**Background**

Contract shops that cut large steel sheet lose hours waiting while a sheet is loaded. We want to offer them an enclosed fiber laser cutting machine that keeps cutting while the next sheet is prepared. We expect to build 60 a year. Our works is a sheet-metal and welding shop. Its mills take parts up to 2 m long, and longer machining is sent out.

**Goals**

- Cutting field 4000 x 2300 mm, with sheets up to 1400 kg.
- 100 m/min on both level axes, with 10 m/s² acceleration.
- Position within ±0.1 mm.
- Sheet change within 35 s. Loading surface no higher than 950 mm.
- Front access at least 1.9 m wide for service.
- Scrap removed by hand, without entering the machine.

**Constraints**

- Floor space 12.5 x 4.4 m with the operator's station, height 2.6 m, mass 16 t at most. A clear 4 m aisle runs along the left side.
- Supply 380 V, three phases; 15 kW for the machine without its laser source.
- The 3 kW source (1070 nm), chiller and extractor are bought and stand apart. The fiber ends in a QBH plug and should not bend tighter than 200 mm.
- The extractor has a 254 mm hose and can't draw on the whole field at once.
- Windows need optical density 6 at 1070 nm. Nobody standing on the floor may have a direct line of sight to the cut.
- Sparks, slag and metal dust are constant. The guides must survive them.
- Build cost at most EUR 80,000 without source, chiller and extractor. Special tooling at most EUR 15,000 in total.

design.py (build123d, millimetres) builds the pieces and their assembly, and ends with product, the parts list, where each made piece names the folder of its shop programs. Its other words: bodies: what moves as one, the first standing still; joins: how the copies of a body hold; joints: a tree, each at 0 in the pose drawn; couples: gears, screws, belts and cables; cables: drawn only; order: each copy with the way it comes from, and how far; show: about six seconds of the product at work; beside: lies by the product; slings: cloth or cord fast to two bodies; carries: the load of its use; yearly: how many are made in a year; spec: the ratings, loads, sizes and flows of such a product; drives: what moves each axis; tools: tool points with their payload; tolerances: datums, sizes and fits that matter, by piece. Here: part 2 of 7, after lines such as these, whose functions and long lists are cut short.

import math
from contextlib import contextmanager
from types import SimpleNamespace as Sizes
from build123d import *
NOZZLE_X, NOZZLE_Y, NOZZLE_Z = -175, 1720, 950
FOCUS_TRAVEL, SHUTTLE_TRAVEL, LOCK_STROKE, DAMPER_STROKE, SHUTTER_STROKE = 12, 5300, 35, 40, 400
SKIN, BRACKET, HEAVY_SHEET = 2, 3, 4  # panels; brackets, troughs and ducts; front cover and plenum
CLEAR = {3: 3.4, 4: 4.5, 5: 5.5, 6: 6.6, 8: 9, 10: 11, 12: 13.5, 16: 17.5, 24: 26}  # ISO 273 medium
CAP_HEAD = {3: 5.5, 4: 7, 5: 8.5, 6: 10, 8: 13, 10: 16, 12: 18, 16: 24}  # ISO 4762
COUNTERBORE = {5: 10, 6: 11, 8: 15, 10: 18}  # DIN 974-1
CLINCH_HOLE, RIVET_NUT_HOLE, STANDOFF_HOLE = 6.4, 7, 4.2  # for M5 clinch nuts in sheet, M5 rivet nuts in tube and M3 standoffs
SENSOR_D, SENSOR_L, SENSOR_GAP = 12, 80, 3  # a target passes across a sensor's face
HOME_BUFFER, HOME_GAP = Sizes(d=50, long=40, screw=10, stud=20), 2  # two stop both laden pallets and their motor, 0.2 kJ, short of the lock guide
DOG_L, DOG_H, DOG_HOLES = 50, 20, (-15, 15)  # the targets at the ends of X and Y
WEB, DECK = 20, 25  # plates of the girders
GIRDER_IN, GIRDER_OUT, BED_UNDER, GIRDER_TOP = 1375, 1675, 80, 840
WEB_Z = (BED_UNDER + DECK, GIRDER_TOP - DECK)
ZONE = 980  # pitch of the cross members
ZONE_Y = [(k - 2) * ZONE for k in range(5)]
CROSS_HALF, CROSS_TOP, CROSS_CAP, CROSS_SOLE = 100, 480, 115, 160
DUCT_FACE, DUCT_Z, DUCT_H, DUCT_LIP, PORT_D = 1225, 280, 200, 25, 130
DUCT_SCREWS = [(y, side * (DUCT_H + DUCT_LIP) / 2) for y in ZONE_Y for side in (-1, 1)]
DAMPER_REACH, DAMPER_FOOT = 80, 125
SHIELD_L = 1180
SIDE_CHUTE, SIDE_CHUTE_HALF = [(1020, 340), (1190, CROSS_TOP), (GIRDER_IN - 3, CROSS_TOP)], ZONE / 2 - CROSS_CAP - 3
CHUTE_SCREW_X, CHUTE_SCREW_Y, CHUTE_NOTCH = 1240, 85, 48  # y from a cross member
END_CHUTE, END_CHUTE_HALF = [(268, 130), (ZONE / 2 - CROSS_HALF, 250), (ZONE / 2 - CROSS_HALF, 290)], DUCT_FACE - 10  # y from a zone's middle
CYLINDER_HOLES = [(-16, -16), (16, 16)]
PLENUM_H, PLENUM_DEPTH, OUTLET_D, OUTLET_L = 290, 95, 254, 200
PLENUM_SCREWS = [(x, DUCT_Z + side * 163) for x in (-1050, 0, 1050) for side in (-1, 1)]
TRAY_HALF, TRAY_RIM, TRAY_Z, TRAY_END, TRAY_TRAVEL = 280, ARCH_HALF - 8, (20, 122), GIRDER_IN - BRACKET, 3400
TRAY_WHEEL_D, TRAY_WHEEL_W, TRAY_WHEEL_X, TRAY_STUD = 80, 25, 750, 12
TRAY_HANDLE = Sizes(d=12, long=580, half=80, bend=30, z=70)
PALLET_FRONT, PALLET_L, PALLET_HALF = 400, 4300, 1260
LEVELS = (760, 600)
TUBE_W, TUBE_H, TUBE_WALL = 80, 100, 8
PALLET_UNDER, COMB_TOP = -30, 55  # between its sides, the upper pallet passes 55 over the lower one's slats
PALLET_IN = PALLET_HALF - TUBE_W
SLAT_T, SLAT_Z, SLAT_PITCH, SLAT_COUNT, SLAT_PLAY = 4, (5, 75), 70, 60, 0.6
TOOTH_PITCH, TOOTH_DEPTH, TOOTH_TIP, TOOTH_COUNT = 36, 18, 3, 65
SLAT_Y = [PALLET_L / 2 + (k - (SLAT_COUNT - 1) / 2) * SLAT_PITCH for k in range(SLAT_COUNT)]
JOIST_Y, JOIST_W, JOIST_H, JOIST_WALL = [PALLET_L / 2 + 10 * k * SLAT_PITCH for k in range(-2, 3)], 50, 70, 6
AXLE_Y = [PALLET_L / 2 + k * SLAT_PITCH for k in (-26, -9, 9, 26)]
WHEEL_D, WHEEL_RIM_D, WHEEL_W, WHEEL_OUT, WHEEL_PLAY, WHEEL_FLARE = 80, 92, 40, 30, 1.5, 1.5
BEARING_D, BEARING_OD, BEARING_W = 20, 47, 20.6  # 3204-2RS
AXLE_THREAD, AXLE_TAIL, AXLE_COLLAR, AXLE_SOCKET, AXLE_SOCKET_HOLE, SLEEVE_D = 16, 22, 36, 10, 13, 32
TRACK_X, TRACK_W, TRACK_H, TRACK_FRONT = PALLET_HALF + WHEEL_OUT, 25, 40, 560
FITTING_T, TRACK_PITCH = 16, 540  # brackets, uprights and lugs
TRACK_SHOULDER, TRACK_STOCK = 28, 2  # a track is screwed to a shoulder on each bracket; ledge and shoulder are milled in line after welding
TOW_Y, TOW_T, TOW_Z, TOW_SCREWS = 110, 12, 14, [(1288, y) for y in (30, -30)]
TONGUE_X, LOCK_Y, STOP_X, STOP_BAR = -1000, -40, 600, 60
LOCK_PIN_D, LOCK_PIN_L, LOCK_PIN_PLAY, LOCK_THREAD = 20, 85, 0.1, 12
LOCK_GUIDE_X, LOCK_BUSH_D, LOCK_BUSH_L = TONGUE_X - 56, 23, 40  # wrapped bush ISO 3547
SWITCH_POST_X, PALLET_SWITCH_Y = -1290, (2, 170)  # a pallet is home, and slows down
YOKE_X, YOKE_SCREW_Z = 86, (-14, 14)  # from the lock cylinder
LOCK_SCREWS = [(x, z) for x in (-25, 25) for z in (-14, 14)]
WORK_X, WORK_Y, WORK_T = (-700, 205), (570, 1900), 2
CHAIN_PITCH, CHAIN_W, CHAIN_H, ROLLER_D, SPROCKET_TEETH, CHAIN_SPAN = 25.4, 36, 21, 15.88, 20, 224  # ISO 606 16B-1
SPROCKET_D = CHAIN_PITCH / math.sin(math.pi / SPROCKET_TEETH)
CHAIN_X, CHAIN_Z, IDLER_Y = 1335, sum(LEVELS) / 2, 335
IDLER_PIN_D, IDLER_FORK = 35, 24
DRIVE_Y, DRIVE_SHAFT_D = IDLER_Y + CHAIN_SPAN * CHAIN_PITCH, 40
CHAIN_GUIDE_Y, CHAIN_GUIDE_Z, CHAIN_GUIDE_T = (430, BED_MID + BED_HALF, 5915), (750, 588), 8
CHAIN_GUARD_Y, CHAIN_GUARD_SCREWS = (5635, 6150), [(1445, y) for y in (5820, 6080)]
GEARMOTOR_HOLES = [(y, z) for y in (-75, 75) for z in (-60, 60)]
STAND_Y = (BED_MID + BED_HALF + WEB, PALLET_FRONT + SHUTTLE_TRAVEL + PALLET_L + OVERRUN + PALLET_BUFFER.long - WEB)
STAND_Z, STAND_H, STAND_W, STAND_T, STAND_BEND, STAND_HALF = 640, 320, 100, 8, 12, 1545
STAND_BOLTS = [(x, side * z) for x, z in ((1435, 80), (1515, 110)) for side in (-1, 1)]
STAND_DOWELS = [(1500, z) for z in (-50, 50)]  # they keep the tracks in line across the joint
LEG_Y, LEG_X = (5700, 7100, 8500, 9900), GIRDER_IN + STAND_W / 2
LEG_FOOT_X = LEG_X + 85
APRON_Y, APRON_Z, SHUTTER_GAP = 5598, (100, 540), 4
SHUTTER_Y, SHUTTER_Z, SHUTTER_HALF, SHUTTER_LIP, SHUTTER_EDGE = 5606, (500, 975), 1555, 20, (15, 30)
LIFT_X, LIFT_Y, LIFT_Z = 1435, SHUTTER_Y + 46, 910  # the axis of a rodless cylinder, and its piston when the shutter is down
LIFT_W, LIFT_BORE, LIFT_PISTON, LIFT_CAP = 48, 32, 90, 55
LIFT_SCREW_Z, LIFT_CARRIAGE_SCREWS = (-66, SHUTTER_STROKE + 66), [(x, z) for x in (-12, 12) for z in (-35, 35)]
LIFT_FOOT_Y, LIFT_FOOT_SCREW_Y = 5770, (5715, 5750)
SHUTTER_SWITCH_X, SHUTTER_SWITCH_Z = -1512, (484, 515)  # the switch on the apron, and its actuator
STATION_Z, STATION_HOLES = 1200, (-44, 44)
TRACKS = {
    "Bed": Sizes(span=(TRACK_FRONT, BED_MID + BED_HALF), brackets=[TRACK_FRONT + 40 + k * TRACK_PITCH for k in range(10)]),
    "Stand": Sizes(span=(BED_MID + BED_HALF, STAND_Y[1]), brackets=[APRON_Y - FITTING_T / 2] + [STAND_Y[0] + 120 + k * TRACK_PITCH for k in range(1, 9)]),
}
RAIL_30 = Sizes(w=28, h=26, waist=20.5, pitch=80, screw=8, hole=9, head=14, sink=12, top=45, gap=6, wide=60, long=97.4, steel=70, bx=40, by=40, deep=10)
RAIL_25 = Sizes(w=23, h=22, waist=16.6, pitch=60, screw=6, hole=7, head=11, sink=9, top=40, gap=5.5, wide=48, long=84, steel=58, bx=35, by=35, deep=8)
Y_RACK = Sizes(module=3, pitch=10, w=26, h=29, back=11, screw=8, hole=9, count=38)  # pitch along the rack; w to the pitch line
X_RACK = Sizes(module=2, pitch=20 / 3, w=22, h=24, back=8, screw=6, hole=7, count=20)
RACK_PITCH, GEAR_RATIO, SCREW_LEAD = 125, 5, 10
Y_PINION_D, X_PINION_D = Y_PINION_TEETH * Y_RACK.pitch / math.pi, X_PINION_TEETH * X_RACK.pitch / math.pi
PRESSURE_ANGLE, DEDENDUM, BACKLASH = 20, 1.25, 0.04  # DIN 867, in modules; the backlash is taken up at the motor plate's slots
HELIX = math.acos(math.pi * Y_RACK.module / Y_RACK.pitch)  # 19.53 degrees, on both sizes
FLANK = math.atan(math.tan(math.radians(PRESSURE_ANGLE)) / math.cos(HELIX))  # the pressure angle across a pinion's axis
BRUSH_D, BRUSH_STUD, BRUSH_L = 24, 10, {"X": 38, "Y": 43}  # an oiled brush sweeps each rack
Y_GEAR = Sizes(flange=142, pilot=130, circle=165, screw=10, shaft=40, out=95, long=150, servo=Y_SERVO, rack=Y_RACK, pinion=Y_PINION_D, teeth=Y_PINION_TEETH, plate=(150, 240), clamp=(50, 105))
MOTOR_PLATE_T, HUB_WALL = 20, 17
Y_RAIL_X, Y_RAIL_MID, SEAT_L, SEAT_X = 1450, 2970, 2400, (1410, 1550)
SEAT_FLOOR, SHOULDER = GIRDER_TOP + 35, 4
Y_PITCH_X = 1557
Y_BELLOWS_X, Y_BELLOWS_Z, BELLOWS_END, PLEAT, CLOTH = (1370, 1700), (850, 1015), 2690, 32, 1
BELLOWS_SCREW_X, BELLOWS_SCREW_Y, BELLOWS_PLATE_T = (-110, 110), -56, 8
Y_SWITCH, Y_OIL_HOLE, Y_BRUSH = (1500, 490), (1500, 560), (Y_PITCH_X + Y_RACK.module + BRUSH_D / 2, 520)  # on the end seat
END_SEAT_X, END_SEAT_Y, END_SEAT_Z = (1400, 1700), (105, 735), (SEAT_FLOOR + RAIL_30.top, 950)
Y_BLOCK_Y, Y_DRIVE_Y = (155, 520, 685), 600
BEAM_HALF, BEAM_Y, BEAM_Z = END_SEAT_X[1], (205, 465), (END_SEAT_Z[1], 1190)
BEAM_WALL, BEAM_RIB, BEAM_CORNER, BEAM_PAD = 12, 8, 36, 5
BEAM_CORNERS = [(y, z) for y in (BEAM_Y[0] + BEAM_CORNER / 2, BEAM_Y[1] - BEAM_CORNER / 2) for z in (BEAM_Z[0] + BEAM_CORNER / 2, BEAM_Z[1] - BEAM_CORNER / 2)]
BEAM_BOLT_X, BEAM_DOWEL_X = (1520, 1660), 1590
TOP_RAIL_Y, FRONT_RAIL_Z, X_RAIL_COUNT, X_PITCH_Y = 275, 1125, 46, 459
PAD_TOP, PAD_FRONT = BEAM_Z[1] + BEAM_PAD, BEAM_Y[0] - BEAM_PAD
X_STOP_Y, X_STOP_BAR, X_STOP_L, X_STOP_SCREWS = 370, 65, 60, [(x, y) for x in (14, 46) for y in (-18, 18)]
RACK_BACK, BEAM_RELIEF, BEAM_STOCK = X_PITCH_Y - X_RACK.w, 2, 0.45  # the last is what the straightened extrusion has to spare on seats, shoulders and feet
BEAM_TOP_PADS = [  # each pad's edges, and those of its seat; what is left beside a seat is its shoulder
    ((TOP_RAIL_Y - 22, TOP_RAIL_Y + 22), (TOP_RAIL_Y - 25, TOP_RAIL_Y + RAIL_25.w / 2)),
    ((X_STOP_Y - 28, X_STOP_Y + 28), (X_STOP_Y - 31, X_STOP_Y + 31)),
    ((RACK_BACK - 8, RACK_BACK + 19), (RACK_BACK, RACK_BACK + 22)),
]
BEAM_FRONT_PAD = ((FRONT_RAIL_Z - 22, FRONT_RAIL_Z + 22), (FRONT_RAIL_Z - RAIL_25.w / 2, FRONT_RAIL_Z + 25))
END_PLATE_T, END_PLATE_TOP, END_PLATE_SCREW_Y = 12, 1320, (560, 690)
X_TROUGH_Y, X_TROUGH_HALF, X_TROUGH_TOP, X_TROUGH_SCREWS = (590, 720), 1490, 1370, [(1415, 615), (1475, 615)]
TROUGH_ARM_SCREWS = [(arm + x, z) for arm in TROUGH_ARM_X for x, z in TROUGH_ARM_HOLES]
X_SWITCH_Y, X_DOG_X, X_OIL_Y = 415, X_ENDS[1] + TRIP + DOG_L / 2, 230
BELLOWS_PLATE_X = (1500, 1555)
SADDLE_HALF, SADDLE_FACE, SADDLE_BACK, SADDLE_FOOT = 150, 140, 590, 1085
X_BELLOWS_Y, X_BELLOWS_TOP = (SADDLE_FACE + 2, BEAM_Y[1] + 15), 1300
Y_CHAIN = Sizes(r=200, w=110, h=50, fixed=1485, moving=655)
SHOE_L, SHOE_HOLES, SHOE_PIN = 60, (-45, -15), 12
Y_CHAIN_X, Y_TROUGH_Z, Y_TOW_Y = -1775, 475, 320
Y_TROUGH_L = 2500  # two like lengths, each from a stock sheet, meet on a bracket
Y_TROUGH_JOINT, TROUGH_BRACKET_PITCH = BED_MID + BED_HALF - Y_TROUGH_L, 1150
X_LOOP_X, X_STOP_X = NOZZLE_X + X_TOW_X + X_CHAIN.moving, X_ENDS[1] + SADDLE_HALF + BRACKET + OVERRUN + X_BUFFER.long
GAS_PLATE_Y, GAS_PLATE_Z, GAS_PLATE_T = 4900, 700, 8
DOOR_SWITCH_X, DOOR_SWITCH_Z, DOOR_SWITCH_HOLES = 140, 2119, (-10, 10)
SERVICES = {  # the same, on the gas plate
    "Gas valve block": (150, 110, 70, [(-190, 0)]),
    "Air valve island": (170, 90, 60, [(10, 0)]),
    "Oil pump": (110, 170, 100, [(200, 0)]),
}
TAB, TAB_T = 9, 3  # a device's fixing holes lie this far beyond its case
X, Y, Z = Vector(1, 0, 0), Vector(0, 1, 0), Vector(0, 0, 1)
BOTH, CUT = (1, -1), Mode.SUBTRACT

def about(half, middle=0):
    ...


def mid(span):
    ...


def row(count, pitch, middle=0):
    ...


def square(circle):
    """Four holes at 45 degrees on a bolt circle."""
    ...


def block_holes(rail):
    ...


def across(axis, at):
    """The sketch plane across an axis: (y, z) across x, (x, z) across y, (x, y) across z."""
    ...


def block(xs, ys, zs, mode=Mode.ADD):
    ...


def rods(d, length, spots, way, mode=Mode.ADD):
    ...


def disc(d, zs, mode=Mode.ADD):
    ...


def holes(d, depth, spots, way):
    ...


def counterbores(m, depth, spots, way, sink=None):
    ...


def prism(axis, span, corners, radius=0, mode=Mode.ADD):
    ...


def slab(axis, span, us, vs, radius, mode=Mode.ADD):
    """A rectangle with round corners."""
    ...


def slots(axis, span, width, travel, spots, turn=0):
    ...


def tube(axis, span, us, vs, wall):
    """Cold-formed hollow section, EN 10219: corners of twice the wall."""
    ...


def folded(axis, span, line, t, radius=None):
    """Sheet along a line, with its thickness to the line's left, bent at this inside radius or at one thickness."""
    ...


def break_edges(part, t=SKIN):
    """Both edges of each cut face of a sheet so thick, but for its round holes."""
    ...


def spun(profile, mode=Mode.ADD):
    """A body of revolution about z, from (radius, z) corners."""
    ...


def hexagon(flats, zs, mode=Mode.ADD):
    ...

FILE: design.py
def make_bellows(section, span, pleats):
    """Pleated cloth along z; section gives the corners of a crest (0) or a valley (1), at a depth under the outer face."""
    with BuildPart() as bellows:
        folds = [[(u, v, (span[1] - span[0]) * k / (2 * pleats)) for u, v in section(k % 2, 0) + section(k % 2, CLOTH)[::-1]] for k in range(2 * pleats + 1)]
        add(Solid.make_loft([Wire.make_polygon(fold) for fold in folds], ruled=True))
    return bellows.part


def y_bellows_section(valley, depth):
    half, (low, high) = (Y_BELLOWS_X[1] - Y_BELLOWS_X[0]) / 2 - valley * PLEAT - depth, Y_BELLOWS_Z
    top = high - valley * PLEAT - depth
    return [(-half, low), (-half, top), (half, top), (half, low)]


def x_bellows_section(valley, depth):
    front, top = X_BELLOWS_Y[0] + valley * PLEAT + depth, X_BELLOWS_TOP - valley * PLEAT - depth
    return [(front, SADDLE_FOOT), (front, top), (X_BELLOWS_Y[1], top)]


def make_y_trough():
    """y from the joint. The chain's shoe is screwed to the front length; in the rear one, which is turned round, the holes drain."""
    shoe = NOZZLE_Y + Y_TOW_Y - Y_CHAIN.moving + Y_CHAIN.fixed - Y_TROUGH_JOINT
    with BuildPart() as trough:
        folded(Y, (-Y_TROUGH_L, 0), [(-63, 60), (-63, 0), (63, 0), (63, 60)], BRACKET)
        holes(CLEAR[5], BRACKET, [(0, shoe - x, 0) for x in SHOE_HOLES], Z)
    return trough.part


def make_trough_bracket():
    with BuildPart() as bracket:
        prism(Y, about(FITTING_T / 2), [(0, 0), (-160, 0), (-160, -20), (0, -130)])
    return bracket.part


def tab_holes(devices):
    return [(x, y + side * (h / 2 + TAB)) for w, h, d, spots in devices.values() for x, y in spots for side in BOTH]


def make_gas_plate():
    with BuildPart() as plate:
        slab(Z, (-GAS_PLATE_T, 0), about(290), about(108), 10)
        holes(5, GAS_PLATE_T, [(x, y, 0) for x, y in tab_holes(SERVICES)], -Z)
    return plate.part


# ---- Extraction


def make_duct(span):
    """z from its middle, so that it turns over to the other side."""
    half, lip = DUCT_H / 2, DUCT_H / 2 + DUCT_LIP
    wall, ports = GIRDER_IN - BRACKET, [y for y in ZONE_Y if span[0] < y < span[1]]
    with BuildPart() as duct:
        folded(Y, span, [(wall, lip), (wall, half), (DUCT_FACE, half), (DUCT_FACE, -half), (wall, -half), (wall, -lip)], BRACKET)
        holes(CLEAR[6], BRACKET, [(wall, y, z) for y, z in DUCT_SCREWS if span[0] < y < span[1]], X)
        for y in ports:
            holes(PORT_D, BRACKET, [(DUCT_FACE, y, 0)], X)
            holes(CLINCH_HOLE, BRACKET, [(DUCT_FACE, y + side * DAMPER_FOOT, 0) for side in BOTH], X)
    return duct.part


def make_duct_flange():
    """It shuts the notch in the last cross member round the duct, so that the plenum draws through the dampers alone."""
    with BuildPart() as flange:
        block((DUCT_FACE - 25, GIRDER_IN - 1), (0, BRACKET), about(PLENUM_H / 2 - 8))
        block((DUCT_FACE + BRACKET, GIRDER_IN), (0, BRACKET), about(DUCT_H / 2 - BRACKET), CUT)
    return flange.part


def make_damper_bracket():
    """z from the duct's face."""
    with BuildPart() as bracket:
        leg, foot = DAMPER_FOOT - 22, DAMPER_FOOT + 14
        folded(Y, about(30), [(foot, BRACKET), (leg, BRACKET), (leg, DAMPER_REACH), (-leg, DAMPER_REACH), (-leg, BRACKET), (-foot, BRACKET)], BRACKET)
        holes(CLEAR[5], BRACKET, [(side * DAMPER_FOOT, 0, 0) for side in BOTH], Z)
        holes(CLEAR[6], BRACKET, [(x, y, DAMPER_REACH - BRACKET) for x, y in CYLINDER_HOLES], Z)
        holes(20, BRACKET, [(0, 0, DAMPER_REACH)], -Z)
    return bracket.part


def make_damper_plate():
    with BuildPart() as plate:
        disc(PORT_D + 30, (0, BRACKET))
        disc(CLEAR[8], (0, BRACKET), CUT)
    return plate.part


def make_damper_cylinder():
    with BuildPart() as cylinder:
        slab(Z, (DAMPER_REACH, DAMPER_REACH + 85), about(24), about(24), 5)
        disc(12.1, (DAMPER_REACH, DAMPER_REACH + 15), CUT)
        disc(32, (DAMPER_REACH + 15, DAMPER_REACH + 35 + DAMPER_STROKE), CUT)
        holes(6, 14, [(x, y, DAMPER_REACH) for x, y in CYLINDER_HOLES], Z)
        rods(12, 14, [(0, 24, DAMPER_REACH + z) for z in (10, 77)], Y)  # push-in fittings
    return cylinder.part


def make_damper_rod():
    with BuildPart() as rod:
        disc(12, (BRACKET, DAMPER_REACH + 17))
        disc(31.9, (DAMPER_REACH + 17, DAMPER_REACH + 35))
        disc(8, (BRACKET, BRACKET + 16), CUT)
    return rod.part


def make_plenum():
    """y from the rear cross member's face."""
    half, lip, t = PLENUM_H / 2, PLENUM_H / 2 + 32, HEAVY_SHEET
    with BuildPart() as plenum:
        folded(X, about(GIRDER_IN - 2), [(t, DUCT_Z - lip), (t, DUCT_Z - half), (PLENUM_DEPTH, DUCT_Z - half), (PLENUM_DEPTH, DUCT_Z + half), (t, DUCT_Z + half), (t, DUCT_Z + lip)], t)
        slots(Y, (0, t), CLEAR[6], 6, PLENUM_SCREWS)
        holes(OUTLET_D - 8, t, [(0, PLENUM_DEPTH, DUCT_Z)], -Y)
    return plenum.part


def make_exhaust_spigot():
    """For a 10 inch hose, which leaves to the right between the stand's first and second leg."""
    with BuildPart() as spigot:
        disc(OUTLET_D, (0, OUTLET_L))
        disc(OUTLET_D - 8, (0, OUTLET_L), CUT)
    return spigot.part


def make_heat_shield():
    """It keeps beam and slag off a cross member."""
    with BuildPart() as shield:
        folded(X, about(SHIELD_L / 2), [(-CROSS_CAP, 0), (-85, 0), (0, 50), (85, 0), (CROSS_CAP, 0)], BRACKET)
    return shield.part


def make_side_chute():
    """It roofs duct, damper and hoses, and sheds what falls on it into the tray. Its ears lie on two cross members."""
    ear = ZONE / 2 - CHUTE_SCREW_Y
    with BuildPart() as chute:
        folded(Y, about(SIDE_CHUTE_HALF), SIDE_CHUTE, BRACKET)
        block(about(30, CHUTE_SCREW_X), about(ear + 25), (CROSS_TOP, CROSS_TOP + BRACKET))
        for end in BOTH:  # hoses and leads come up here
            block((GIRDER_IN - CHUTE_NOTCH, GIRDER_IN), about(CHUTE_NOTCH, end * SIDE_CHUTE_HALF), (CROSS_TOP, CROSS_TOP + BRACKET), CUT)
        slots(Z, (CROSS_TOP, CROSS_TOP + BRACKET), CLEAR[6], 8, [(CHUTE_SCREW_X, y) for y in about(ear)], turn=90)
    return chute.part


def make_end_chute():
    """It leans from a cross member over the tray's rim."""
    with BuildPart() as chute:
        folded(X, about(END_CHUTE_HALF), END_CHUTE, HEAVY_SHEET)
    return chute.part


def make_scrap_tray():
    """It is the floor of its zone from girder to girder, and its rims roof its wheels."""
    floor, rim = TRAY_Z[0], TRAY_Z[1] - BRACKET
    with BuildPart() as tray:
        folded(X, about(TRAY_END), [(-TRAY_RIM, rim), (-TRAY_HALF, rim), (-TRAY_HALF, floor), (TRAY_HALF, floor), (TRAY_HALF, rim), (TRAY_RIM, rim)], BRACKET)
        for side in BOTH:
            holes(CLEAR[TRAY_STUD], BRACKET, [(x, side * TRAY_HALF, TRAY_WHEEL_D / 2) for x in about(TRAY_WHEEL_X)], -side * Y)
        break_edges(tray, BRACKET)
    return tray.part


def make_tray_end():
    with BuildPart() as end:
        slab(X, about(BRACKET / 2), about(TRAY_RIM), TRAY_Z, 4)
    return end.part


def make_tray_handle():
    size = TRAY_HANDLE
    with BuildPart() as handle:
        with BuildLine() as loop:
            FilletPolyline((0, size.half), (-size.long, size.half), (-size.long, -size.half), (0, -size.half), radius=size.bend)
        with BuildSketch(Plane.YZ) as rod:
            with Locations((size.half, 0)):
                Circle(size.d / 2)
        sweep(rod.sketch, loop.line)
    return handle.part


def make_tray_wheel():
    """z from the tray's wall."""
    with BuildPart() as wheel:
        disc(TRAY_WHEEL_D, (4, 4 + TRAY_WHEEL_W))
        chamfer(wheel.edges().filter_by(GeomType.CIRCLE), 2)
        disc(15.1, (4, 4 + TRAY_WHEEL_W), CUT)
    return wheel.part


def make_tray_wheel_stud():
    r, end = TRAY_STUD / 2, 4.1 + TRAY_WHEEL_W
    with BuildPart() as stud:
        spun([(0, -18), (r, -18), (r, 0), (15, 0), (15, 3.9), (7.5, 3.9), (7.5, end), (11, end), (11, end + 5), (0, end + 5)])
        hexagon(8, (end - 1, end + 5), CUT)
    return stud.part


# ---- Tracks, stand and shuttle drive


def track_ledges():
    return [z - WHEEL_D / 2 - TRACK_H for z in LEVELS]


def make_track_bracket(stock=0):
    """Two arms carry the tracks and two steps the chain's guides; wheels, tow dogs and the chain's runs pass between them."""
    upper, lower = track_ledges()
    high, low = (z - CHAIN_GUIDE_T for z in CHAIN_GUIDE_Z)
    (tip, shoulder), root, back, foot = about(TRACK_W / 2, TRACK_X), TRACK_X + WHEEL_W / 2 + 6, GIRDER_IN - 17, CROSS_TOP + 10

    def seat(z):
        return [(tip, z + stock), (shoulder - stock, z + stock), (shoulder - stock, z + TRACK_SHOULDER), (root, z + TRACK_SHOULDER)]

    with BuildPart() as bracket:
        prism(Y, about(FITTING_T / 2), [(GIRDER_IN, foot), (tip, foot), *seat(lower), (root, low), (back, low), (back, upper - 28),
                                        (tip, upper - 28), *seat(upper), (root, high), (GIRDER_IN, high)])
        if not stock:
            holes(8, 18, [(shoulder, 0, z + TRACK_SHOULDER / 2) for z in (upper, lower)], X)
    return bracket.part


def make_chain_guide(span):
    """A run of the chain slides on it, and so stays in its tow dog's teeth."""
    with BuildPart() as guide:
        block(about(20), span, (-CHAIN_GUIDE_T, 0))
    return guide.part


def make_track(name):
    """Bright-drawn flat bar, EN 10278 h11; z from its ledge, on which shims set its height."""
    with BuildPart() as track:
        block(about(TRACK_W / 2), TRACKS[name].span, (0, TRACK_H))
        holes(CLEAR[8], TRACK_W, [(-TRACK_W / 2, y, TRACK_SHOULDER / 2) for y in TRACKS[name].brackets], X)
    return track.part


def make_pallet_stop():
    with BuildPart() as stop:
        block(about(STOP_BAR / 2), (-STOP_BAR, 0), (CROSS_TOP, LEVELS[0] + 25))
        holes(HOME_BUFFER.screw, HOME_BUFFER.stud + 4, [(0, 0, z) for z in LEVELS], -Y)
    return stop.part


def make_switch_post():
    """y from a pallet's front; the switches look at its side tube, the rear ones from arms that reach over the tracks."""
    with BuildPart() as post:
        block((-FITTING_T, 0), (PALLET_SWITCH_Y[0] - 20, CROSS_CAP), (CROSS_TOP, LEVELS[0] + 25))
        for z in LEVELS:
            block((-FITTING_T, 0), (CROSS_CAP, PALLET_SWITCH_Y[1] + 20), about(25, z))
        holes(SENSOR_D, FITTING_T, [(0, y, z) for y in PALLET_SWITCH_Y for z in LEVELS], -X)
    return post.part


def make_idler_post():
    """One of a pair that carries the idler's pin, with a set screw from above."""
    top = CHAIN_Z + 45
    with BuildPart() as post:
        prism(X, about(FITTING_T / 2), [(-45, CROSS_TOP), (85, CROSS_TOP), (40, top), (-45, top)])
        holes(IDLER_PIN_D + 0.4, FITTING_T, [(-FITTING_T / 2, 0, CHAIN_Z)], X)
        holes(8, top - CHAIN_Z, [(0, 0, top)], -Z)
    return post.part


def make_lock_post():
    with BuildPart() as post:
        block(about(45), (-FITTING_T, 0), (CROSS_TOP, CHAIN_Z + 55))
        holes(6, FITTING_T, [(x, 0, CHAIN_Z + z) for x, z in LOCK_SCREWS], -Y)
    return post.part


def make_lock_guide():
    """It stands close beside the tongues, and its bushes take the pallets' push off the cylinder."""
    with BuildPart() as guide:
        block((0, LOCK_BUSH_L), (-55, 25), (CROSS_TOP, LEVELS[0] + 35))
        holes(LOCK_BUSH_D, LOCK_BUSH_L, [(0, 0, z) for z in LEVELS], X)  # H7
    return guide.part


def make_lock_cylinder():
    """A twin-rod cylinder along x."""
    with BuildPart() as cylinder:
        block(about(38), about(20), about(45))
        holes(12.1, 76, [(-38, 0, side * 30) for side in BOTH], X)
        holes(20, 56, [(-28, 0, side * 30) for side in BOTH], X)
        holes(CLEAR[6], 40, [(x, -20, z) for x, z in LOCK_SCREWS], Y)
        rods(12, 14, [(x, 0, 45) for x in (-22, 22)], Z)  # push-in fittings
    return cylinder.part


def make_lock_slide():
    with BuildPart() as slide:
        block((YOKE_X - 10, YOKE_X), about(18), about(44))
        rods(12, 66, [(10, 0, side * 30) for side in BOTH], X)
        rods(19.9, 21, [(LOCK_STROKE - 28, 0, side * 30) for side in BOTH], X)
        holes(6, 10, [(YOKE_X, 0, z) for z in YOKE_SCREW_Z], -X)
    return slide.part


def make_lock_yoke():
    with BuildPart() as yoke:
        slab(X, (YOKE_X, YOKE_X + FITTING_T), about(19), about(LEVELS[0] - CHAIN_Z + 25), 10)
        holes(CLEAR[LOCK_THREAD], FITTING_T, [(YOKE_X, 0, z - CHAIN_Z) for z in LEVELS], X)
        holes(CLEAR[6], FITTING_T, [(YOKE_X, 0, z) for z in YOKE_SCREW_Z], X)
    return yoke.part


def lock_pin_profile():
    """Stretches of (radius, z), from the threaded end to the nose; z = 0 is the yoke's face."""
    r, thread, end = (LOCK_PIN_D - LOCK_PIN_PLAY) / 2, LOCK_THREAD / 2, -FITTING_T - 14
    return Sizes(thread=[(thread - 1.2, end), (thread, end + 1.2), (thread, -4)], relief=[(thread - 1.3, -4), (thread - 1.3, 0)],
                 body=[(r, 0), (r, LOCK_PIN_L - 12)], nose=[(r - 3.5, LOCK_PIN_L)])  # the nose draws in a pallet that stops 3 mm off


def make_lock_pin():
    with BuildPart() as pin:
        turned_bar(lock_pin_profile())
    return pin.part


def turned_bar(stretches):
    profile = [corner for stretch in vars(stretches).values() for corner in stretch]
    spun([(0, profile[0][1]), *profile, (0, profile[-1][1])])


def make_stand_beam(driven=False):
    """z from its middle, so that it turns over to the other side."""
    half, out = STAND_H / 2, GIRDER_IN + STAND_W
    with BuildPart() as beam:
        folded(Y, STAND_Y, [(out, half), (GIRDER_IN, half), (GIRDER_IN, -half), (out, -half)], STAND_T, STAND_BEND)
        holes(8, STAND_T, [(LIFT_X, y, half - STAND_T if driven else -half) for y in LIFT_FOOT_SCREW_Y], Z)
        if driven:  # the gearmotor slides along to tension the chain
            slots(X, (GIRDER_IN, GIRDER_IN + STAND_T), 60, 24, [(DRIVE_Y, CHAIN_Z - STAND_Z)])
            slots(X, (GIRDER_IN, GIRDER_IN + STAND_T), CLEAR[12], 24, [(DRIVE_Y + y, CHAIN_Z - STAND_Z + z) for y, z in GEARMOTOR_HOLES])
            holes(6, STAND_T, [(x, y, half) for x, y in CHAIN_GUARD_SCREWS], -Z)
        break_edges(beam, STAND_T)
    return beam.part


def make_chain_guard():
    """It roofs the drive sprocket; z from the stand's top."""
    with BuildPart() as guard:
        folded(Y, CHAIN_GUARD_Y, [(PALLET_HALF + 8, 25), (GIRDER_IN + 40, 25), (GIRDER_IN + 40, 0), (GIRDER_IN + STAND_W - 5, 0)], SKIN)
        block((LIFT_X - 38, STAND_HALF), (CHAIN_GUARD_Y[0], LIFT_FOOT_Y + 5), (0, 30), CUT)  # the shutter's post stands here
        holes(CLEAR[6], SKIN, [(x, y, 0) for x, y in CHAIN_GUARD_SCREWS], Z)
        break_edges(guard)
    return guard.part


def make_stand_flange():
    with BuildPart() as flange:
        block((GIRDER_IN, STAND_HALF), (0, WEB), about(STAND_H / 2 + 10))
        holes(CLEAR[16], WEB, [(x, 0, z) for x, z in STAND_BOLTS], Y)
        holes(10, WEB, [(x, 0, z) for x, z in STAND_DOWELS], Y)
    return flange.part


def make_stand_end():
    half = STAND_H / 2
    with BuildPart() as end:
        folded(X, about(STAND_HALF), [(STAND_W, half), (0, half), (0, -half), (STAND_W, -half)], STAND_T, STAND_BEND)
        break_edges(end, STAND_T)
        holes(CLEAR[16], STAND_T, [(side * x, 0, z) for x, z in STAND_BOLTS for side in BOTH], Y)
        holes(8, STAND_T, [(side * STOP_X, 0, z - STAND_Z) for z in LEVELS for side in BOTH], Y)
    return end.part


def make_stand_leg():
    with BuildPart() as leg:
        tube(Z, (WEB_Z[0], STAND_Z - STAND_H / 2), about(STAND_W / 2), about(STAND_W / 2), STAND_T)
    return leg.part


def make_leg_plate():
    span = (WEB_Z[0] - WEB, WEB_Z[0])
    with BuildPart() as plate:
        slab(Z, span, (LEG_X - 60, LEG_FOOT_X + 35), about(60), 10)
        holes(CLEAR[24], WEB, [(LEG_FOOT_X, 0, span[0])], Z)
    return plate.part


def make_stand_tie():
    with BuildPart() as tie:
        tube(X, about(GIRDER_IN), about(30), about(60), 6)
    return tie.part


def make_apron():
    """It shuts the rear wall under the pallets, and ties the stand's beams."""
    (low, top), face = APRON_Z, (APRON_Y, APRON_Y + HEAVY_SHEET)
    with BuildPart() as apron:
        folded(X, about(STAND_HALF), [(face[1] - 40, low), (face[1], low), (face[1], top)], HEAVY_SHEET)
        for side in BOTH:  # the lower track and the beam pass here
            block((side * (TRACK_X - TRACK_W / 2 - 1), side * GIRDER_IN), face, (LEVELS[1] - WHEEL_D / 2 - TRACK_H - 1, top), CUT)
            block((side * (GIRDER_IN - 1), side * (GIRDER_IN + STAND_W + 1)), face, (STAND_Z - STAND_H / 2, top), CUT)
        holes(OUTLET_D + 6, HEAVY_SHEET, [(0, APRON_Y, DUCT_Z)], Y)
        holes(CLEAR[4], HEAVY_SHEET, [(SHUTTER_SWITCH_X + x, APRON_Y, SHUTTER_SWITCH_Z[0]) for x in DOOR_SWITCH_HOLES], Y)
        break_edges(apron, HEAVY_SHEET)
    return apron.part

def make_shutter():
    """It laps the rear panels and the apron, and steps over the tracks, the chain or its bracket, and the beams."""
    (low, top), lip = SHUTTER_Z, SHUTTER_Y + SHUTTER_LIP
    track, beam = about(TRACK_W / 2 + SHUTTER_GAP, TRACK_X), (GIRDER_IN - SHUTTER_GAP, GIRDER_IN + STAND_W + SHUTTER_GAP)
    with BuildPart() as shutter:
        folded(X, about(SHUTTER_HALF), [(lip, top), (SHUTTER_Y, top), (SHUTTER_Y, low)], SKIN)
        for side, chain_top in ((1, CHAIN_Z + (SPROCKET_D + CHAIN_H) / 2), (-1, LEVELS[0] - WHEEL_D / 2)):
            for (a, b), z in ((track, LEVELS[0] - WHEEL_D / 2), ((track[1], beam[0]), round(chain_top)), (beam, STAND_Z + STAND_H / 2)):
                block((side * a, side * b), (SHUTTER_Y, lip), (low, z + SHUTTER_GAP), CUT)
            holes(CLEAR[5], SKIN, [(side * LIFT_X + x, SHUTTER_Y, LIFT_Z + z) for x, z in LIFT_CARRIAGE_SCREWS], Y)
        holes(CLEAR[4], SKIN, [(SHUTTER_SWITCH_X + x, SHUTTER_Y, SHUTTER_SWITCH_Z[1]) for x in DOOR_SWITCH_HOLES], Y)
        break_edges(shutter)
    return shutter.part


def make_shutter_edge():
    """A tube that keeps the lower edge straight and blunt."""
    back, low = SHUTTER_Y + SKIN, SHUTTER_Z[0]
    with BuildPart() as edge:
        tube(X, about(PALLET_HALF), (back, back + SHUTTER_EDGE[0]), (low, low + SHUTTER_EDGE[1]), SKIN)
    return edge.part


def make_shutter_post():
    face, foot = LIFT_Y + LIFT_W / 2, STAND_Z + STAND_H / 2
    with BuildPart() as post:
        folded(X, about(35), [(face, LIFT_Z + LIFT_SCREW_Z[1] + 25), (face, foot), (LIFT_FOOT_Y, foot)], STAND_T, STAND_BEND)
        holes(CLEAR[8], STAND_T, [(0, face, LIFT_Z + z) for z in LIFT_SCREW_Z], Y)
        holes(5, STAND_T, [(0, face, STATION_Z + z) for z in STATION_HOLES], Y)
        slots(Z, (foot, foot + STAND_T), CLEAR[8], 8, [(0, y) for y in LIFT_FOOT_SCREW_Y])
        break_edges(post, STAND_T)
    return post.part


def make_shutter_cylinder():
    """A rodless cylinder along z, with its slot toward -y."""
    bore = (-LIFT_PISTON / 2, SHUTTER_STROKE + LIFT_PISTON / 2)
    with BuildPart() as cylinder:
        slab(Z, (bore[0] - LIFT_CAP, bore[1] + LIFT_CAP), about(LIFT_W / 2), about(LIFT_W / 2), 3)
        disc(LIFT_BORE, bore, CUT)
        block(about(3.05), (-LIFT_W / 2, 0), bore, CUT)
        holes(8, 16, [(0, LIFT_W / 2, z) for z in LIFT_SCREW_Z], -Y)
        for side in BOTH:  # a push-in fitting with throttle and check valve, whose pilot port looks up, and a silencer
            rods(12, 14, [(side * LIFT_W / 2, 0, bore[0] - 15)], side * X)
    return cylinder.part


def make_shutter_carriage():
    face = SHUTTER_Y + SKIN - LIFT_Y
    with BuildPart() as carriage:
        disc(LIFT_BORE - 0.1, about(LIFT_PISTON / 2))
        block(about(3), (face, 0), about(LIFT_PISTON / 2))
        block(about(LIFT_W / 2), (face, -LIFT_W / 2 - 0.1), about(LIFT_PISTON / 2 + 5))
        holes(5, 12, [(x, face, z) for x, z in LIFT_CARRIAGE_SCREWS], Y)
    return carriage.part


def make_stop_station():
    """A stop button in a box of its own, with two fixing tabs."""
    with BuildPart() as station:
        slab(Z, (0, 55), about(34), about(34), 6)
        block(about(12), about(STATION_HOLES[1] + TAB), (0, TAB_T))
        spun([(0, 55), (12, 55), (12, 72), (20, 72), (20, 84), (13, 91), (0, 91)])
        holes(CLEAR[5], TAB_T, [(0, y, 0) for y in STATION_HOLES], Z)
    return station.part


def make_gearmotor():
    """Helical-bevel gearbox with a braked motor; the output runs along x, the flange lies on x = 0."""
    with BuildPart() as case:
        slab(X, (0, 18), about(95), about(80), 12)
        rods(150, 90, [(18, 0, 0)], X)
        slab(X, (105, 285), (-100, 130), about(100), 25)
        rods(196, 330, [(205, 130, 0)], Y)
        rods(206, 120, [(205, 460, 0)], Y)  # brake and fan cowl
        block(about(55, 205), (190, 310), (90, 150))  # terminal box
        holes(DRIVE_SHAFT_D + 0.1, 260, [(0, 0, 0)], X)
        holes(170, 60.2, [(169.9, 0, 0)], X)
        holes(12, 18, [(0, y, z) for y, z in GEARMOTOR_HOLES], X)
    return case.part


def make_gearmotor_shaft():
    with BuildPart() as shaft:
        rods(DRIVE_SHAFT_D, 315, [(-60, 0, 0)], X)
        rods(169, 60, [(170, 0, 0)], X)
        block((-58, -13), (0, DRIVE_SHAFT_D / 2 + 3), about(6))  # key 12 x 8, DIN 6885
    return shaft.part


def make_sprocket(idler):
    """Its teeth are centred on z = 0, with a gap toward +x."""
    pitch_r, hub = SPROCKET_D / 2, about(IDLER_FORK - 0.5) if idler else (-12, 36)
    with BuildPart() as sprocket:
        disc(SPROCKET_D + 12, about(8))
        disc(80, hub)
        with BuildSketch(Plane.XY.offset(-8)):
            with PolarLocations(pitch_r, SPROCKET_TEETH):
                Circle(ROLLER_D / 2 + 0.2)
                Polygon((0, -ROLLER_D / 2), (7, -ROLLER_D / 2 - 3), (7, ROLLER_D / 2 + 3), (0, ROLLER_D / 2), align=None)
        extrude(amount=16, mode=CUT)
        if idler:
            disc(IDLER_PIN_D + 0.08, hub, CUT)  # its bush
        else:
            disc(DRIVE_SHAFT_D, hub, CUT)
            block((0, DRIVE_SHAFT_D / 2 + 3.3), about(6), hub, CUT)
            holes(8, 40, [(0, 0, 22)], X)  # set screw on the key
    return sprocket.part


def make_roller_chain():
    """A closed loop from the idler at the origin along +x; its side plates are run together."""
    span, pitch_r = CHAIN_SPAN * CHAIN_PITCH, SPROCKET_D / 2
    turn = [2 * math.pi * k / SPROCKET_TEETH for k in range(1, SPROCKET_TEETH // 2)]
    pins = [(k * CHAIN_PITCH, side * pitch_r) for k in range(0, CHAIN_SPAN + 1) for side in BOTH]
    pins += [(x + way * pitch_r * math.sin(a), pitch_r * math.cos(a)) for a in turn for x, way in ((0, -1), (span, 1))]
    with BuildPart() as chain:
        for z in (-CHAIN_W / 2, 8.5):
            with BuildSketch(Plane.XY.offset(z)):
                with Locations((span / 2, 0)):
                    SlotCenterToCenter(span, SPROCKET_D + CHAIN_H)
                    SlotCenterToCenter(span, SPROCKET_D - CHAIN_H, mode=CUT)
            extrude(amount=CHAIN_W / 2 - 8.5)
        rods(ROLLER_D, 17, [(x, y, -8.5) for x, y in pins], Z)
    return chain.part


# ---- Pallet


def make_pallet_side():
    with BuildPart() as side:
        tube(Y, (0, PALLET_L), about(TUBE_W / 2), about(TUBE_H / 2), TUBE_WALL)
        holes(SLEEVE_D + 0.2, TUBE_W, [(-TUBE_W / 2, y, 0) for y in AXLE_Y], X)
    return side.part


def make_axle_sleeve():
    """It keeps the axle's nut from crushing the tube."""
    with BuildPart() as sleeve:
        disc(SLEEVE_D, about(TUBE_W / 2))
        disc(BEARING_D + 0.2, about(TUBE_W / 2), CUT)
    return sleeve.part


def make_pallet_end():
    with BuildPart() as end:
        tube(X, about(PALLET_IN), about(TUBE_W / 2), (PALLET_UNDER, TUBE_H / 2), TUBE_WALL)
    return end.part


def make_pallet_joist():
    with BuildPart() as joist:
        tube(X, about(PALLET_IN), about(JOIST_W / 2), (PALLET_UNDER, PALLET_UNDER + JOIST_H), JOIST_WALL)
    return joist.part


def make_comb():
    t, low, high = about(SLAT_T / 2), PALLET_UNDER + 10, COMB_TOP
    with BuildPart() as comb:
        with BuildSketch(Plane.YZ.offset(t[0])):
            with Locations((PALLET_L / 2, mid((low, high)))):
                Rectangle(PALLET_L - 2 * TUBE_W, high - low)
            with Locations((PALLET_L / 2, mid((TUBE_H / 2, high)))):  # a tab at each end lies on the end tube
                Rectangle(PALLET_L - 4 * TUBE_WALL, high - TUBE_H / 2)
            with Locations(*[(y, SLAT_Z[0]) for y in SLAT_Y]):
                Rectangle(SLAT_T + SLAT_PLAY, high, align=(Align.CENTER, Align.MIN), mode=CUT)
            with Locations(*[(y, PALLET_UNDER + JOIST_H) for y in JOIST_Y]):
                Rectangle(JOIST_W + SLAT_PLAY, JOIST_H, align=(Align.CENTER, Align.MAX), mode=CUT)
        extrude(amount=SLAT_T)
    return comb.part


def make_slat():
    (low, tip), half = SLAT_Z, TOOTH_COUNT * TOOTH_PITCH / 2
    teeth = [corner for x in row(TOOTH_COUNT, TOOTH_PITCH) for corner in ((x - TOOTH_PITCH / 2, tip - TOOTH_DEPTH), (x - TOOTH_TIP / 2, tip), (x + TOOTH_TIP / 2, tip))]
    with BuildPart() as slat:
        prism(Y, about(SLAT_T / 2), [(-half, low), *teeth, (half, tip - TOOTH_DEPTH), (half, low)])
    return slat.part


def make_tow_lug():
    reach, span = CHAIN_X - CHAIN_W / 2 - 5, (TOW_Z - FITTING_T, TOW_Z)
    with BuildPart() as lug:
        prism(Z, span, [(PALLET_HALF, -70), (reach, -50), (reach, 50), (PALLET_HALF, 70)])
        holes(12, FITTING_T, [(x, y, TOW_Z) for x, y in TOW_SCREWS], -Z)
    return lug.part


def make_tow_plate():
    """Its slots take up one pitch of the chain."""
    span = (TOW_Z, TOW_Z + TOW_T)
    with BuildPart() as plate:
        block((PALLET_HALF + 5, CHAIN_X - TOW_T / 2), about(65), span)
        slots(Z, span, CLEAR[12], CHAIN_PITCH, TOW_SCREWS, turn=90)
    return plate.part


def make_tow_dog():
    """Five teeth reach down between the chain's rollers."""
    gap, tips, seat = ROLLER_D + 0.4, -7, SPROCKET_D / 2 + CHAIN_Z - LEVELS[0]
    face = about(TOW_T / 2, CHAIN_X)
    with BuildPart() as dog:
        block(face, about((5 * CHAIN_PITCH - gap) / 2), (tips, TOW_Z + TOW_T))
        slots(X, face, gap, 20, [(y, seat - 10) for y in row(4, CHAIN_PITCH)], turn=90)
    return dog.part


def make_lock_tongue():
    with BuildPart() as tongue:
        prism(X, about(FITTING_T / 2), [(0, PALLET_UNDER), (0, -PALLET_UNDER), (LOCK_Y - 28, 24), (LOCK_Y - 28, -24)])
        slots(X, about(FITTING_T / 2), LOCK_PIN_D + 0.5, 5, [(LOCK_Y, 0)], turn=90)  # the pin sets the pallet lengthwise only
    return tongue.part


def axle_profile():
    """Stretches of (radius, z), from the threaded end to the journal's end; z = 0 is the middle of the bearing, which sits on k5."""
    r, thread, face, half = BEARING_D / 2, AXLE_THREAD / 2, -WHEEL_OUT, BEARING_W / 2
    shank, end = face - TUBE_W + 2, face - TUBE_W - AXLE_TAIL
    return Sizes(thread=[(thread - 1.5, end), (thread, end + 1.5), (thread, shank - 4)],
                 relief=[(thread - 1.5, shank - 4), (thread - 1.5, shank)],
                 shank=[(r - 0.5, shank), (r, shank + 0.5), (r, face), (AXLE_COLLAR / 2, face)],
                 shoulder=[(AXLE_COLLAR / 2, face + 8), (r + 3, face + 8), (r + 3, -half), (r, -half)],
                 groove=[(r, half), (r - 0.5, half), (r - 0.5, half + 1.3), (r, half + 1.3)],  # for DIN 471 20 x 1.2
                 tip=[(r, half + 4), (r - 1, half + 5)])


def make_wheel_axle():
    tip = axle_profile().tip[-1][1]
    with BuildPart() as axle:
        turned_bar(axle_profile())
        disc(AXLE_SOCKET, (tip - AXLE_SOCKET_HOLE, tip), CUT)
        hexagon(AXLE_SOCKET + 0.1, (tip - AXLE_SOCKET, tip), CUT)  # a key holds it while its nut is tightened
    return axle.part


def bearing_seat():
    """A shouldered N7 seat for the 3204 bearing, with a groove for DIN 472 47 x 1.75."""
    r, half, face = BEARING_OD / 2, BEARING_W / 2, WHEEL_W / 2
    spun([(0, -face), (r - 3, -face), (r - 3, -half), (r, -half), (r, half), (r + 1.25, half), (r + 1.25, half + 1.85), (r, half + 1.85), (r, face - 1), (r + 1, face), (0, face)], CUT)


def make_wheel(flanged):
    r, rim, face, groove = WHEEL_D / 2, WHEEL_RIM_D / 2, WHEEL_W / 2, TRACK_W / 2 + WHEEL_PLAY
    side = [(rim - 1, face), (rim, face - 1), (rim, groove + WHEEL_FLARE), (r, groove)] if flanged else [(r - 1, face), (r, face - 1)]
    with BuildPart() as wheel:
        spun([(0, face), *side, *[(x, -z) for x, z in side[::-1]], (0, -face)])
        bearing_seat()
    return wheel.part


def make_workpiece():
    with BuildPart() as sheet:
        block(WORK_X, WORK_Y, (0, WORK_T))
        holes(120, WORK_T, [(NOZZLE_X, NOZZLE_Y, 0)], Z)
    return sheet.part


# ---- Bought drive parts


def rail_section(rail, length, play, mode=Mode.ADD):
    w, n, h = rail.w / 2 + play, rail.waist / 2 + play, rail.h
    half = [(w, -play), (w, 0.45 * h), (n, 0.58 * h), (n, 0.68 * h), (w, 0.8 * h), (w, h + play)]
    prism(X, about(length / 2), half + [(-y, z) for y, z in half[::-1]], mode=mode)


def make_rail(rail, count):
    with BuildPart() as bar:
        rail_section(rail, count * rail.pitch, 0)
        spots = [(x, 0, rail.h) for x in row(count, rail.pitch)]
        holes(rail.hole, rail.h, spots, -Z)
        holes(rail.head, rail.sink, spots, -Z)
    return bar.part


def make_rail_block(rail):
    with BuildPart() as carriage:
        block(about(rail.steel / 2), about(rail.wide / 2), (rail.gap, rail.top))
        block(about(rail.long / 2), about(rail.wide / 2 - 1), (rail.gap, rail.top - 2))  # end caps with wipers
        rail_section(rail, rail.long, 0.05, CUT)
        holes(rail.screw, rail.deep, [(x, y, rail.top) for x, y in block_holes(rail)], -Z)
    return carriage.part


def make_rack(rack):
    """Along x, with its pitch line on y = 0 and, at half its height, a tooth on x = 0."""
    half, lean, root = rack.count * RACK_PITCH / 2, rack.h * math.tan(HELIX), -DEDENDUM * rack.module
    tooth = [(way * (rack.pitch / 4 - y * math.tan(FLANK)), y) for way, y in ((-1, root), (-1, rack.module), (1, rack.module), (1, root))]
    teeth = [(x + u, y) for x in row(round(2 * half / rack.pitch) + 2, rack.pitch, -lean / 2) for u, y in tooth]
    with BuildPart() as bar:  # its butted lengths are drawn as one
        with BuildSketch():
            Polygon((teeth[0][0], -rack.w), (teeth[-1][0], -rack.w), *teeth[::-1], align=None)
        extrude(amount=math.hypot(lean, rack.h), dir=Vector(lean, 0, rack.h).normalized())
        block(about(half), about(2 * rack.w), about(2 * rack.h), Mode.INTERSECT)
        spots = [(x, rack.back - rack.w, rack.h) for x in row(rack.count, RACK_PITCH)]
        holes(rack.hole, rack.h, spots, -Z)
        holes(COUNTERBORE[rack.screw], rack.screw + 1, spots, -Z)
    return bar.part


def tooth_gap(gear, plane):
    """The room between two involute flanks, about the plane's x axis."""
    r, module = gear.pinion / 2, gear.rack.module
    base = r * math.cos(FLANK)

    def flank(radius, way):
        roll = math.acos(min(1, base / radius))
        angle = (gear.rack.pitch / 2 + BACKLASH * module) / gear.pinion + math.tan(roll) - roll - math.tan(FLANK) + FLANK
        return radius * math.cos(angle), way * radius * math.sin(angle)

    radii = [base + (r + DEDENDUM * module - base) * (k / 6) ** 1.5 for k in range(7)]
    with BuildSketch(plane, mode=Mode.PRIVATE) as gap:
        with BuildLine():
            for way in BOTH:
                Spline(*[flank(radius, way) for radius in radii])
            Polyline(flank(base, 1), *[flank(r - DEDENDUM * module, way) for way in BOTH], flank(base, -1))
            Line(*[flank(radii[-1], way) for way in BOTH])
        make_face()
    return gap.sketch


def make_pinion(gear):
    """Right-handed, with a keyway to DIN 6885; at half its width, a gap lies on +x."""
    span = (-gear.out, gear.rack.h - gear.out)
    twist = math.degrees(2 * math.tan(HELIX) / gear.pinion)
    with BuildPart() as gap:
        loft([tooth_gap(gear, Plane.XY.rotated((0, 0, z * twist)).offset(mid(span) + z)) for z in row(3, gear.rack.h / 2 + 1)])
    with BuildPart() as pinion:
        disc(gear.pinion + 2 * gear.rack.module, span)
        with PolarLocations(0, gear.teeth):
            add(gap.part, mode=CUT)
        disc(gear.shaft - 0.04, span, CUT)  # shrunk on
        block((0, gear.shaft / 2 + 3.3), about(gear.shaft * 0.15), span, CUT)
    return pinion.part


def make_rack_brush(long):
    """It hangs under z = 0, and takes its oil through its stud or through a port in its hexagon."""
    r = BRUSH_D / 2 - 0.1  # the bristles are drawn to the tips of the rack's teeth
    with BuildPart() as brush:
        spun([(0, BRUSH_STUD), (3, BRUSH_STUD), (3, 0), (5, 0), (5, -14), (r, -14), (r, -long), (0, -long)])
        hexagon(13, (-12, 0))
    return brush.part


def make_reducer(gear):
    """Its face lies on z = 0, with the output below and the motor above."""
    servo, neck = gear.servo, gear.long - 40
    with BuildPart() as case:
        slab(Z, (0, 25), about(gear.flange / 2), about(gear.flange / 2), 10)
        disc(gear.flange - 6, (25, neck))
        slab(Z, (neck, gear.long), about(servo.flange / 2), about(servo.flange / 2), 10)
        spun([(0, 0), (gear.pilot / 2 - 0.02, 0), (gear.pilot / 2 - 0.02, -9), (gear.pilot / 2 - 1, -10), (0, -10)])
        disc(gear.shaft + 18, (-40, -10))
        disc(gear.shaft + 0.1, (-40, 10), CUT)
        disc(0.7 * gear.flange + 1, (9.9, 50.1), CUT)
        disc(servo.shaft + 2 * HUB_WALL + 0.1, (50, gear.long), CUT)
        holes(12, servo.flange, [(0, *hub_screw(gear))], X)  # for the key to the clamping hub
        disc(servo.pilot, (gear.long - 6, gear.long), CUT)
        holes(gear.screw, 22, [(x, y, 0) for x, y in square(gear.circle)], Z)
        holes(servo.screw, 25, [(x, y, gear.long) for x, y in square(servo.circle)], -Z)
    return case.part


def make_reducer_output(gear):
    with BuildPart() as output:
        disc(gear.shaft, (-gear.out, 10))
        disc(0.7 * gear.flange, (10, 50))  # planet carrier
        block((0, gear.shaft / 2 + 3), about(gear.shaft * 0.15), (-gear.out, gear.rack.h - gear.out))
    return output.part


def hub_screw(gear):
    return gear.servo.shaft / 2 + 6, gear.long - 22


def slit_clamp(m, y, z, span, seat):
    """A slit toward +y, and a screw across it with its head toward +x."""
    block(about(0.75), (0, 100), span, CUT)
    holes(m, 50, [(0, y, z)], -X)
    holes(CLEAR[m], 50, [(0, y, z)], X)
    holes(CAP_HEAD[m] + 1, 50, [(seat, y, z)], X)


def make_reducer_input(gear):
    """The sun gear's clamping hub."""
    with BuildPart() as hub:
        disc(gear.servo.shaft + 2 * HUB_WALL, (50.1, gear.long - 10))
        disc(gear.servo.shaft, (gear.long - gear.servo.out - 1, gear.long), CUT)
        slit_clamp(6, *hub_screw(gear), (gear.long - 50, gear.long), 8)
    return hub.part


def make_servo(servo):
    """Its flange lies on z = 0, with the shaft below and the sockets toward -x."""
    half, body, top = servo.flange / 2, 0.78 * servo.long, servo.long
    cut = 0.34 * servo.flange
    corners = [(half, half - cut), (half - cut, half), (cut - half, half), (-half, half - cut)]
    with BuildPart() as case:
        slab(Z, (0, servo.lip), about(half), about(half), 0.06 * servo.flange)
        prism(Z, (servo.lip, body), corners + [(-x, -y) for x, y in corners])
        disc(0.8 * servo.flange, (body, top))  # encoder cover
        disc(servo.pilot - 0.04, (-3, 0))
        rods(0.2 * servo.flange, 14, [(1 - half, 0, 0.65 * top)], -X)  # power socket
        rods(0.14 * servo.flange, 0.1 * servo.flange + 14, [(1 - 0.8 * half, 0, 0.89 * top)], -X)  # encoder socket
        disc(servo.shaft + 0.1, (-3, body), CUT)
        disc(0.6 * servo.flange + 1, (servo.lip + 9.9, body - 19.9), CUT)
        holes(CLEAR[servo.screw], servo.lip, [(x, y, 0) for x, y in square(servo.circle)], Z)
    return case.part


def make_servo_rotor(servo):
    body = 0.78 * servo.long
    with BuildPart() as rotor:
        disc(servo.shaft, (-servo.out, body - 2))
        disc(0.6 * servo.flange, (servo.lip + 10, body - 20))
    return rotor.part


def make_motor_plate(gear):
    """It carries a reducer on z = 0, and slides along x to set the mesh."""
    span = (-MOTOR_PLATE_T, 0)
    with BuildPart() as plate:
        slab(Z, span, about(gear.plate[0] / 2), about(gear.plate[1] / 2), 8)
        disc(gear.pilot, span, CUT)  # H7, for the reducer's pilot
        counterbores(gear.screw, MOTOR_PLATE_T, [(x, y, span[0]) for x, y in square(gear.circle)], Z)
        slots(Z, span, CLEAR[gear.screw], 4, clamp_holes(gear))
    return plate.part


def clamp_holes(gear):
    return [(x * gear.clamp[0], y * gear.clamp[1]) for x in BOTH for y in BOTH]


def make_cable_chain(chain):
    """The loop's centre lies over the origin; the fixed run lies on z = 0, and both runs go toward -x. Its side plates are thin and run together."""
    r, h, t, centre = chain.r, chain.h, 1.5, chain.r + chain.h / 2
    links = [Pos(-x, 0, z) for length, z in ((chain.fixed, h / 2), (chain.moving, 2 * r + h / 2)) for x in range(30, length - 20, 60)]
    links += [Pos(0, 0, centre) * Rot(0, -angle, 0) * Pos(0, 0, -r) for angle in range(10, 180, 20)]
    with BuildPart() as carrier:
        for y in (chain.w / 2, t - chain.w / 2):
            with BuildSketch(across(Y, y)):
                with BuildLine():
                    Polyline((0, 0), (-chain.fixed, 0), (-chain.fixed, h), (0, h))
                    ThreePointArc((0, h), (r - h / 2, centre), (0, 2 * r))
                    Polyline((0, 2 * r), (-chain.moving, 2 * r), (-chain.moving, 2 * r + h), (0, 2 * r + h))
                    ThreePointArc((0, 2 * r + h), (r + h / 2, centre), (0, 0))
                make_face()
                with Locations((SHOE_PIN - chain.fixed, h / 2), (SHOE_PIN - chain.moving, 2 * r + h / 2)):
                    Circle(6.05, mode=CUT)
            extrude(amount=t)
        with Locations(*links):
            with Locations((0, 0, h / 2 - t), (0, 0, t - h / 2)):
                Box(38, chain.w - 2 * t, t)  # cross bars
    return carrier.part


def make_chain_shoe(chain):
    with BuildPart() as shoe:
        block((-SHOE_L, 0), about(chain.w / 2), (0, chain.h))
        block((-SHOE_L, 0), about(chain.w / 2 - 4), (5, chain.h), CUT)
        for side in BOTH:  # the chain's last plates snap over these pins
            inner = side * (chain.w / 2 - 1.55)
            block((-10, SHOE_PIN + 9), (inner, inner - side * 3), about(12, chain.h / 2))
            rods(12, 0.8, [(SHOE_PIN, inner, chain.h / 2)], side * Y)
        holes(5, 5, [(x, 0, 0) for x in SHOE_HOLES], Z)
    return shoe.part


# ---- Bridge


def make_end_seat():
    (low, top), drive = END_SEAT_Z, Y_PITCH_X + Y_PINION_D / 2
    with BuildPart() as seat:
        block(END_SEAT_X, END_SEAT_Y, END_SEAT_Z)
        holes(Y_GEAR.pilot + 6, top - low, [(drive, Y_DRIVE_Y, low)], Z)
        counterbores(8, top - low, [(Y_RAIL_X + v, y + u, top) for y in Y_BLOCK_Y for u, v in block_holes(RAIL_30)], -Z)
        counterbores(10, top - low, [(x, y, low) for x in BEAM_BOLT_X for y, z in BEAM_CORNERS[::2]], Z)
        holes(10, top - low, [(BEAM_DOWEL_X, y, low) for y, z in BEAM_CORNERS[::2]], Z)
        holes(10, top - low, [(drive + x, Y_DRIVE_Y + y, low) for x, y in clamp_holes(Y_GEAR)], Z)
        holes(6, 14, [(x, y, top) for x, y in X_TROUGH_SCREWS], -Z)
        holes(SENSOR_D, top - low, [(*Y_SWITCH, top)], -Z)
        holes(CLEAR[8], top - low, [(*Y_OIL_HOLE, top)], -Z)
        holes(6, top - low, [(*Y_BRUSH, top)], -Z)
        holes(8, 20, [(END_SEAT_X[1], y, mid(END_SEAT_Z)) for y in END_PLATE_SCREW_Y], -X)
        for y, way in zip(END_SEAT_Y, (Y, -Y)):
            holes(6, 15, [(x, y, mid(END_SEAT_Z)) for x in BELLOWS_PLATE_X], way)
    return seat.part


def make_bellows_plate():
    """It carries a cover's end, and meets the buffer."""
    (a, b), (low, high), face = Y_BELLOWS_X, Y_BELLOWS_Z, about(BELLOWS_PLATE_T / 2)
    with BuildPart() as plate:
        block((a, b), face, (low, high + 5))
        block((SEAT_X[0] - 5, Y_PITCH_X + 8), face, (low, SEAT_FLOOR + 8), CUT)
        block((Y_RAIL_X - 20, Y_PITCH_X + 8), face, (low, SEAT_FLOOR + Y_RACK.h + 4), CUT)  # over rail and rack
        holes(CLEAR[6], BELLOWS_PLATE_T, [(x, face[0], mid(END_SEAT_Z)) for x in BELLOWS_PLATE_X], Y)
    return plate.part


def beam_section(stock=0):
    """An extrusion: a box, a central tube and eight ribs, with solid corners for screws, and pads for rails, rack and stops."""
    w, h, centre = BEAM_Y[1] - BEAM_Y[0], BEAM_Z[1] - BEAM_Z[0], (mid(BEAM_Y), mid(BEAM_Z))
    slope = math.degrees(math.atan2(h - BEAM_CORNER, w - BEAM_CORNER))
    top, front, (front_pad, front_seat) = PAD_TOP + SHOULDER, PAD_FRONT - SHOULDER, BEAM_FRONT_PAD
    pads = [(pad, (BEAM_Z[1] - BEAM_PAD, top)) for pad, seat in BEAM_TOP_PADS] + [((front, BEAM_Y[0] + BEAM_PAD), front_pad)]
    pads += [(about(BEAM_CORNER / 2, y), (BEAM_Z[0] - stock, z)) for y, z in BEAM_CORNERS[::2]]
    ledges = [((a + stock, b - stock), (PAD_TOP + stock, top)) for pad, (a, b) in BEAM_TOP_PADS] + [((front, PAD_FRONT - stock), (front_seat[0] + stock, front_seat[1] - stock))]
    reliefs = [(TOP_RAIL_Y + RAIL_25.w / 2, PAD_TOP), (RACK_BACK, PAD_TOP), (PAD_FRONT, front_seat[0])]  # at the foot of each shoulder
    with BuildSketch(Plane.YZ) as section:
        with Locations(centre):
            Rectangle(w, h)
            Rectangle(w - 2 * BEAM_WALL, h - 2 * BEAM_WALL, mode=CUT)
            for length, angle in ((w, 0), (h, 90), (math.hypot(w, h) - 50, slope), (math.hypot(w, h) - 50, -slope)):
                Rectangle(length, BEAM_RIB, rotation=angle)
            RegularPolygon(46, 8, major_radius=False, rotation=22.5)
            RegularPolygon(46 - BEAM_RIB, 8, major_radius=False, rotation=22.5, mode=CUT)
        with Locations(*BEAM_CORNERS):
            Rectangle(BEAM_CORNER, BEAM_CORNER)
        for areas, mode in ((pads, Mode.ADD), (ledges, CUT)):
            for ys, zs in areas:
                with Locations((mid(ys), mid(zs))):
                    Rectangle(ys[1] - ys[0], zs[1] - zs[0], mode=mode)
        with Locations(*reliefs):
            Rectangle(BEAM_RELIEF, BEAM_RELIEF, mode=CUT)
    return section.sketch


def make_beam():
    rack_y = RACK_BACK + X_RACK.back
    with BuildPart() as beam:
        extrude(beam_section(), amount=BEAM_HALF, both=True)  # too long for the mill, it has its feet, seats and shoulders ground true like a slideway
        through = BEAM_WALL + BEAM_PAD
        holes(6, through, [(x, TOP_RAIL_Y, PAD_TOP) for x in row(X_RAIL_COUNT, RAIL_25.pitch)], -Z)
        holes(6, through, [(x, PAD_FRONT, FRONT_RAIL_Z) for x in row(X_RAIL_COUNT, RAIL_25.pitch)], Y)
        holes(6, 17, [(x, rack_y, PAD_TOP) for x in row(X_RACK.count, RACK_PITCH)], -Z)
        holes(8, BEAM_WALL, [(x, BEAM_Y[1], z) for x, z in TROUGH_ARM_SCREWS], -Y)
        for side in BOTH:
            holes(8, through, [(side * (X_STOP_X + x), X_STOP_Y + y, PAD_TOP) for x, y in X_STOP_SCREWS], -Z)
            holes(5, BEAM_WALL, [(side * X_DOG_X + x, X_SWITCH_Y, BEAM_Z[1]) for x in DOG_HOLES], -Z)
            holes(10, 24, [(side * x, y, BEAM_Z[0]) for x in BEAM_BOLT_X for y, z in BEAM_CORNERS[::2]], Z)
            holes(10, 20, [(side * BEAM_DOWEL_X, y, BEAM_Z[0]) for y, z in BEAM_CORNERS[::2]], Z)
            holes(8, 21, [(side * BEAM_HALF, y, z) for y, z in BEAM_CORNERS], -side * X)
    return beam.part
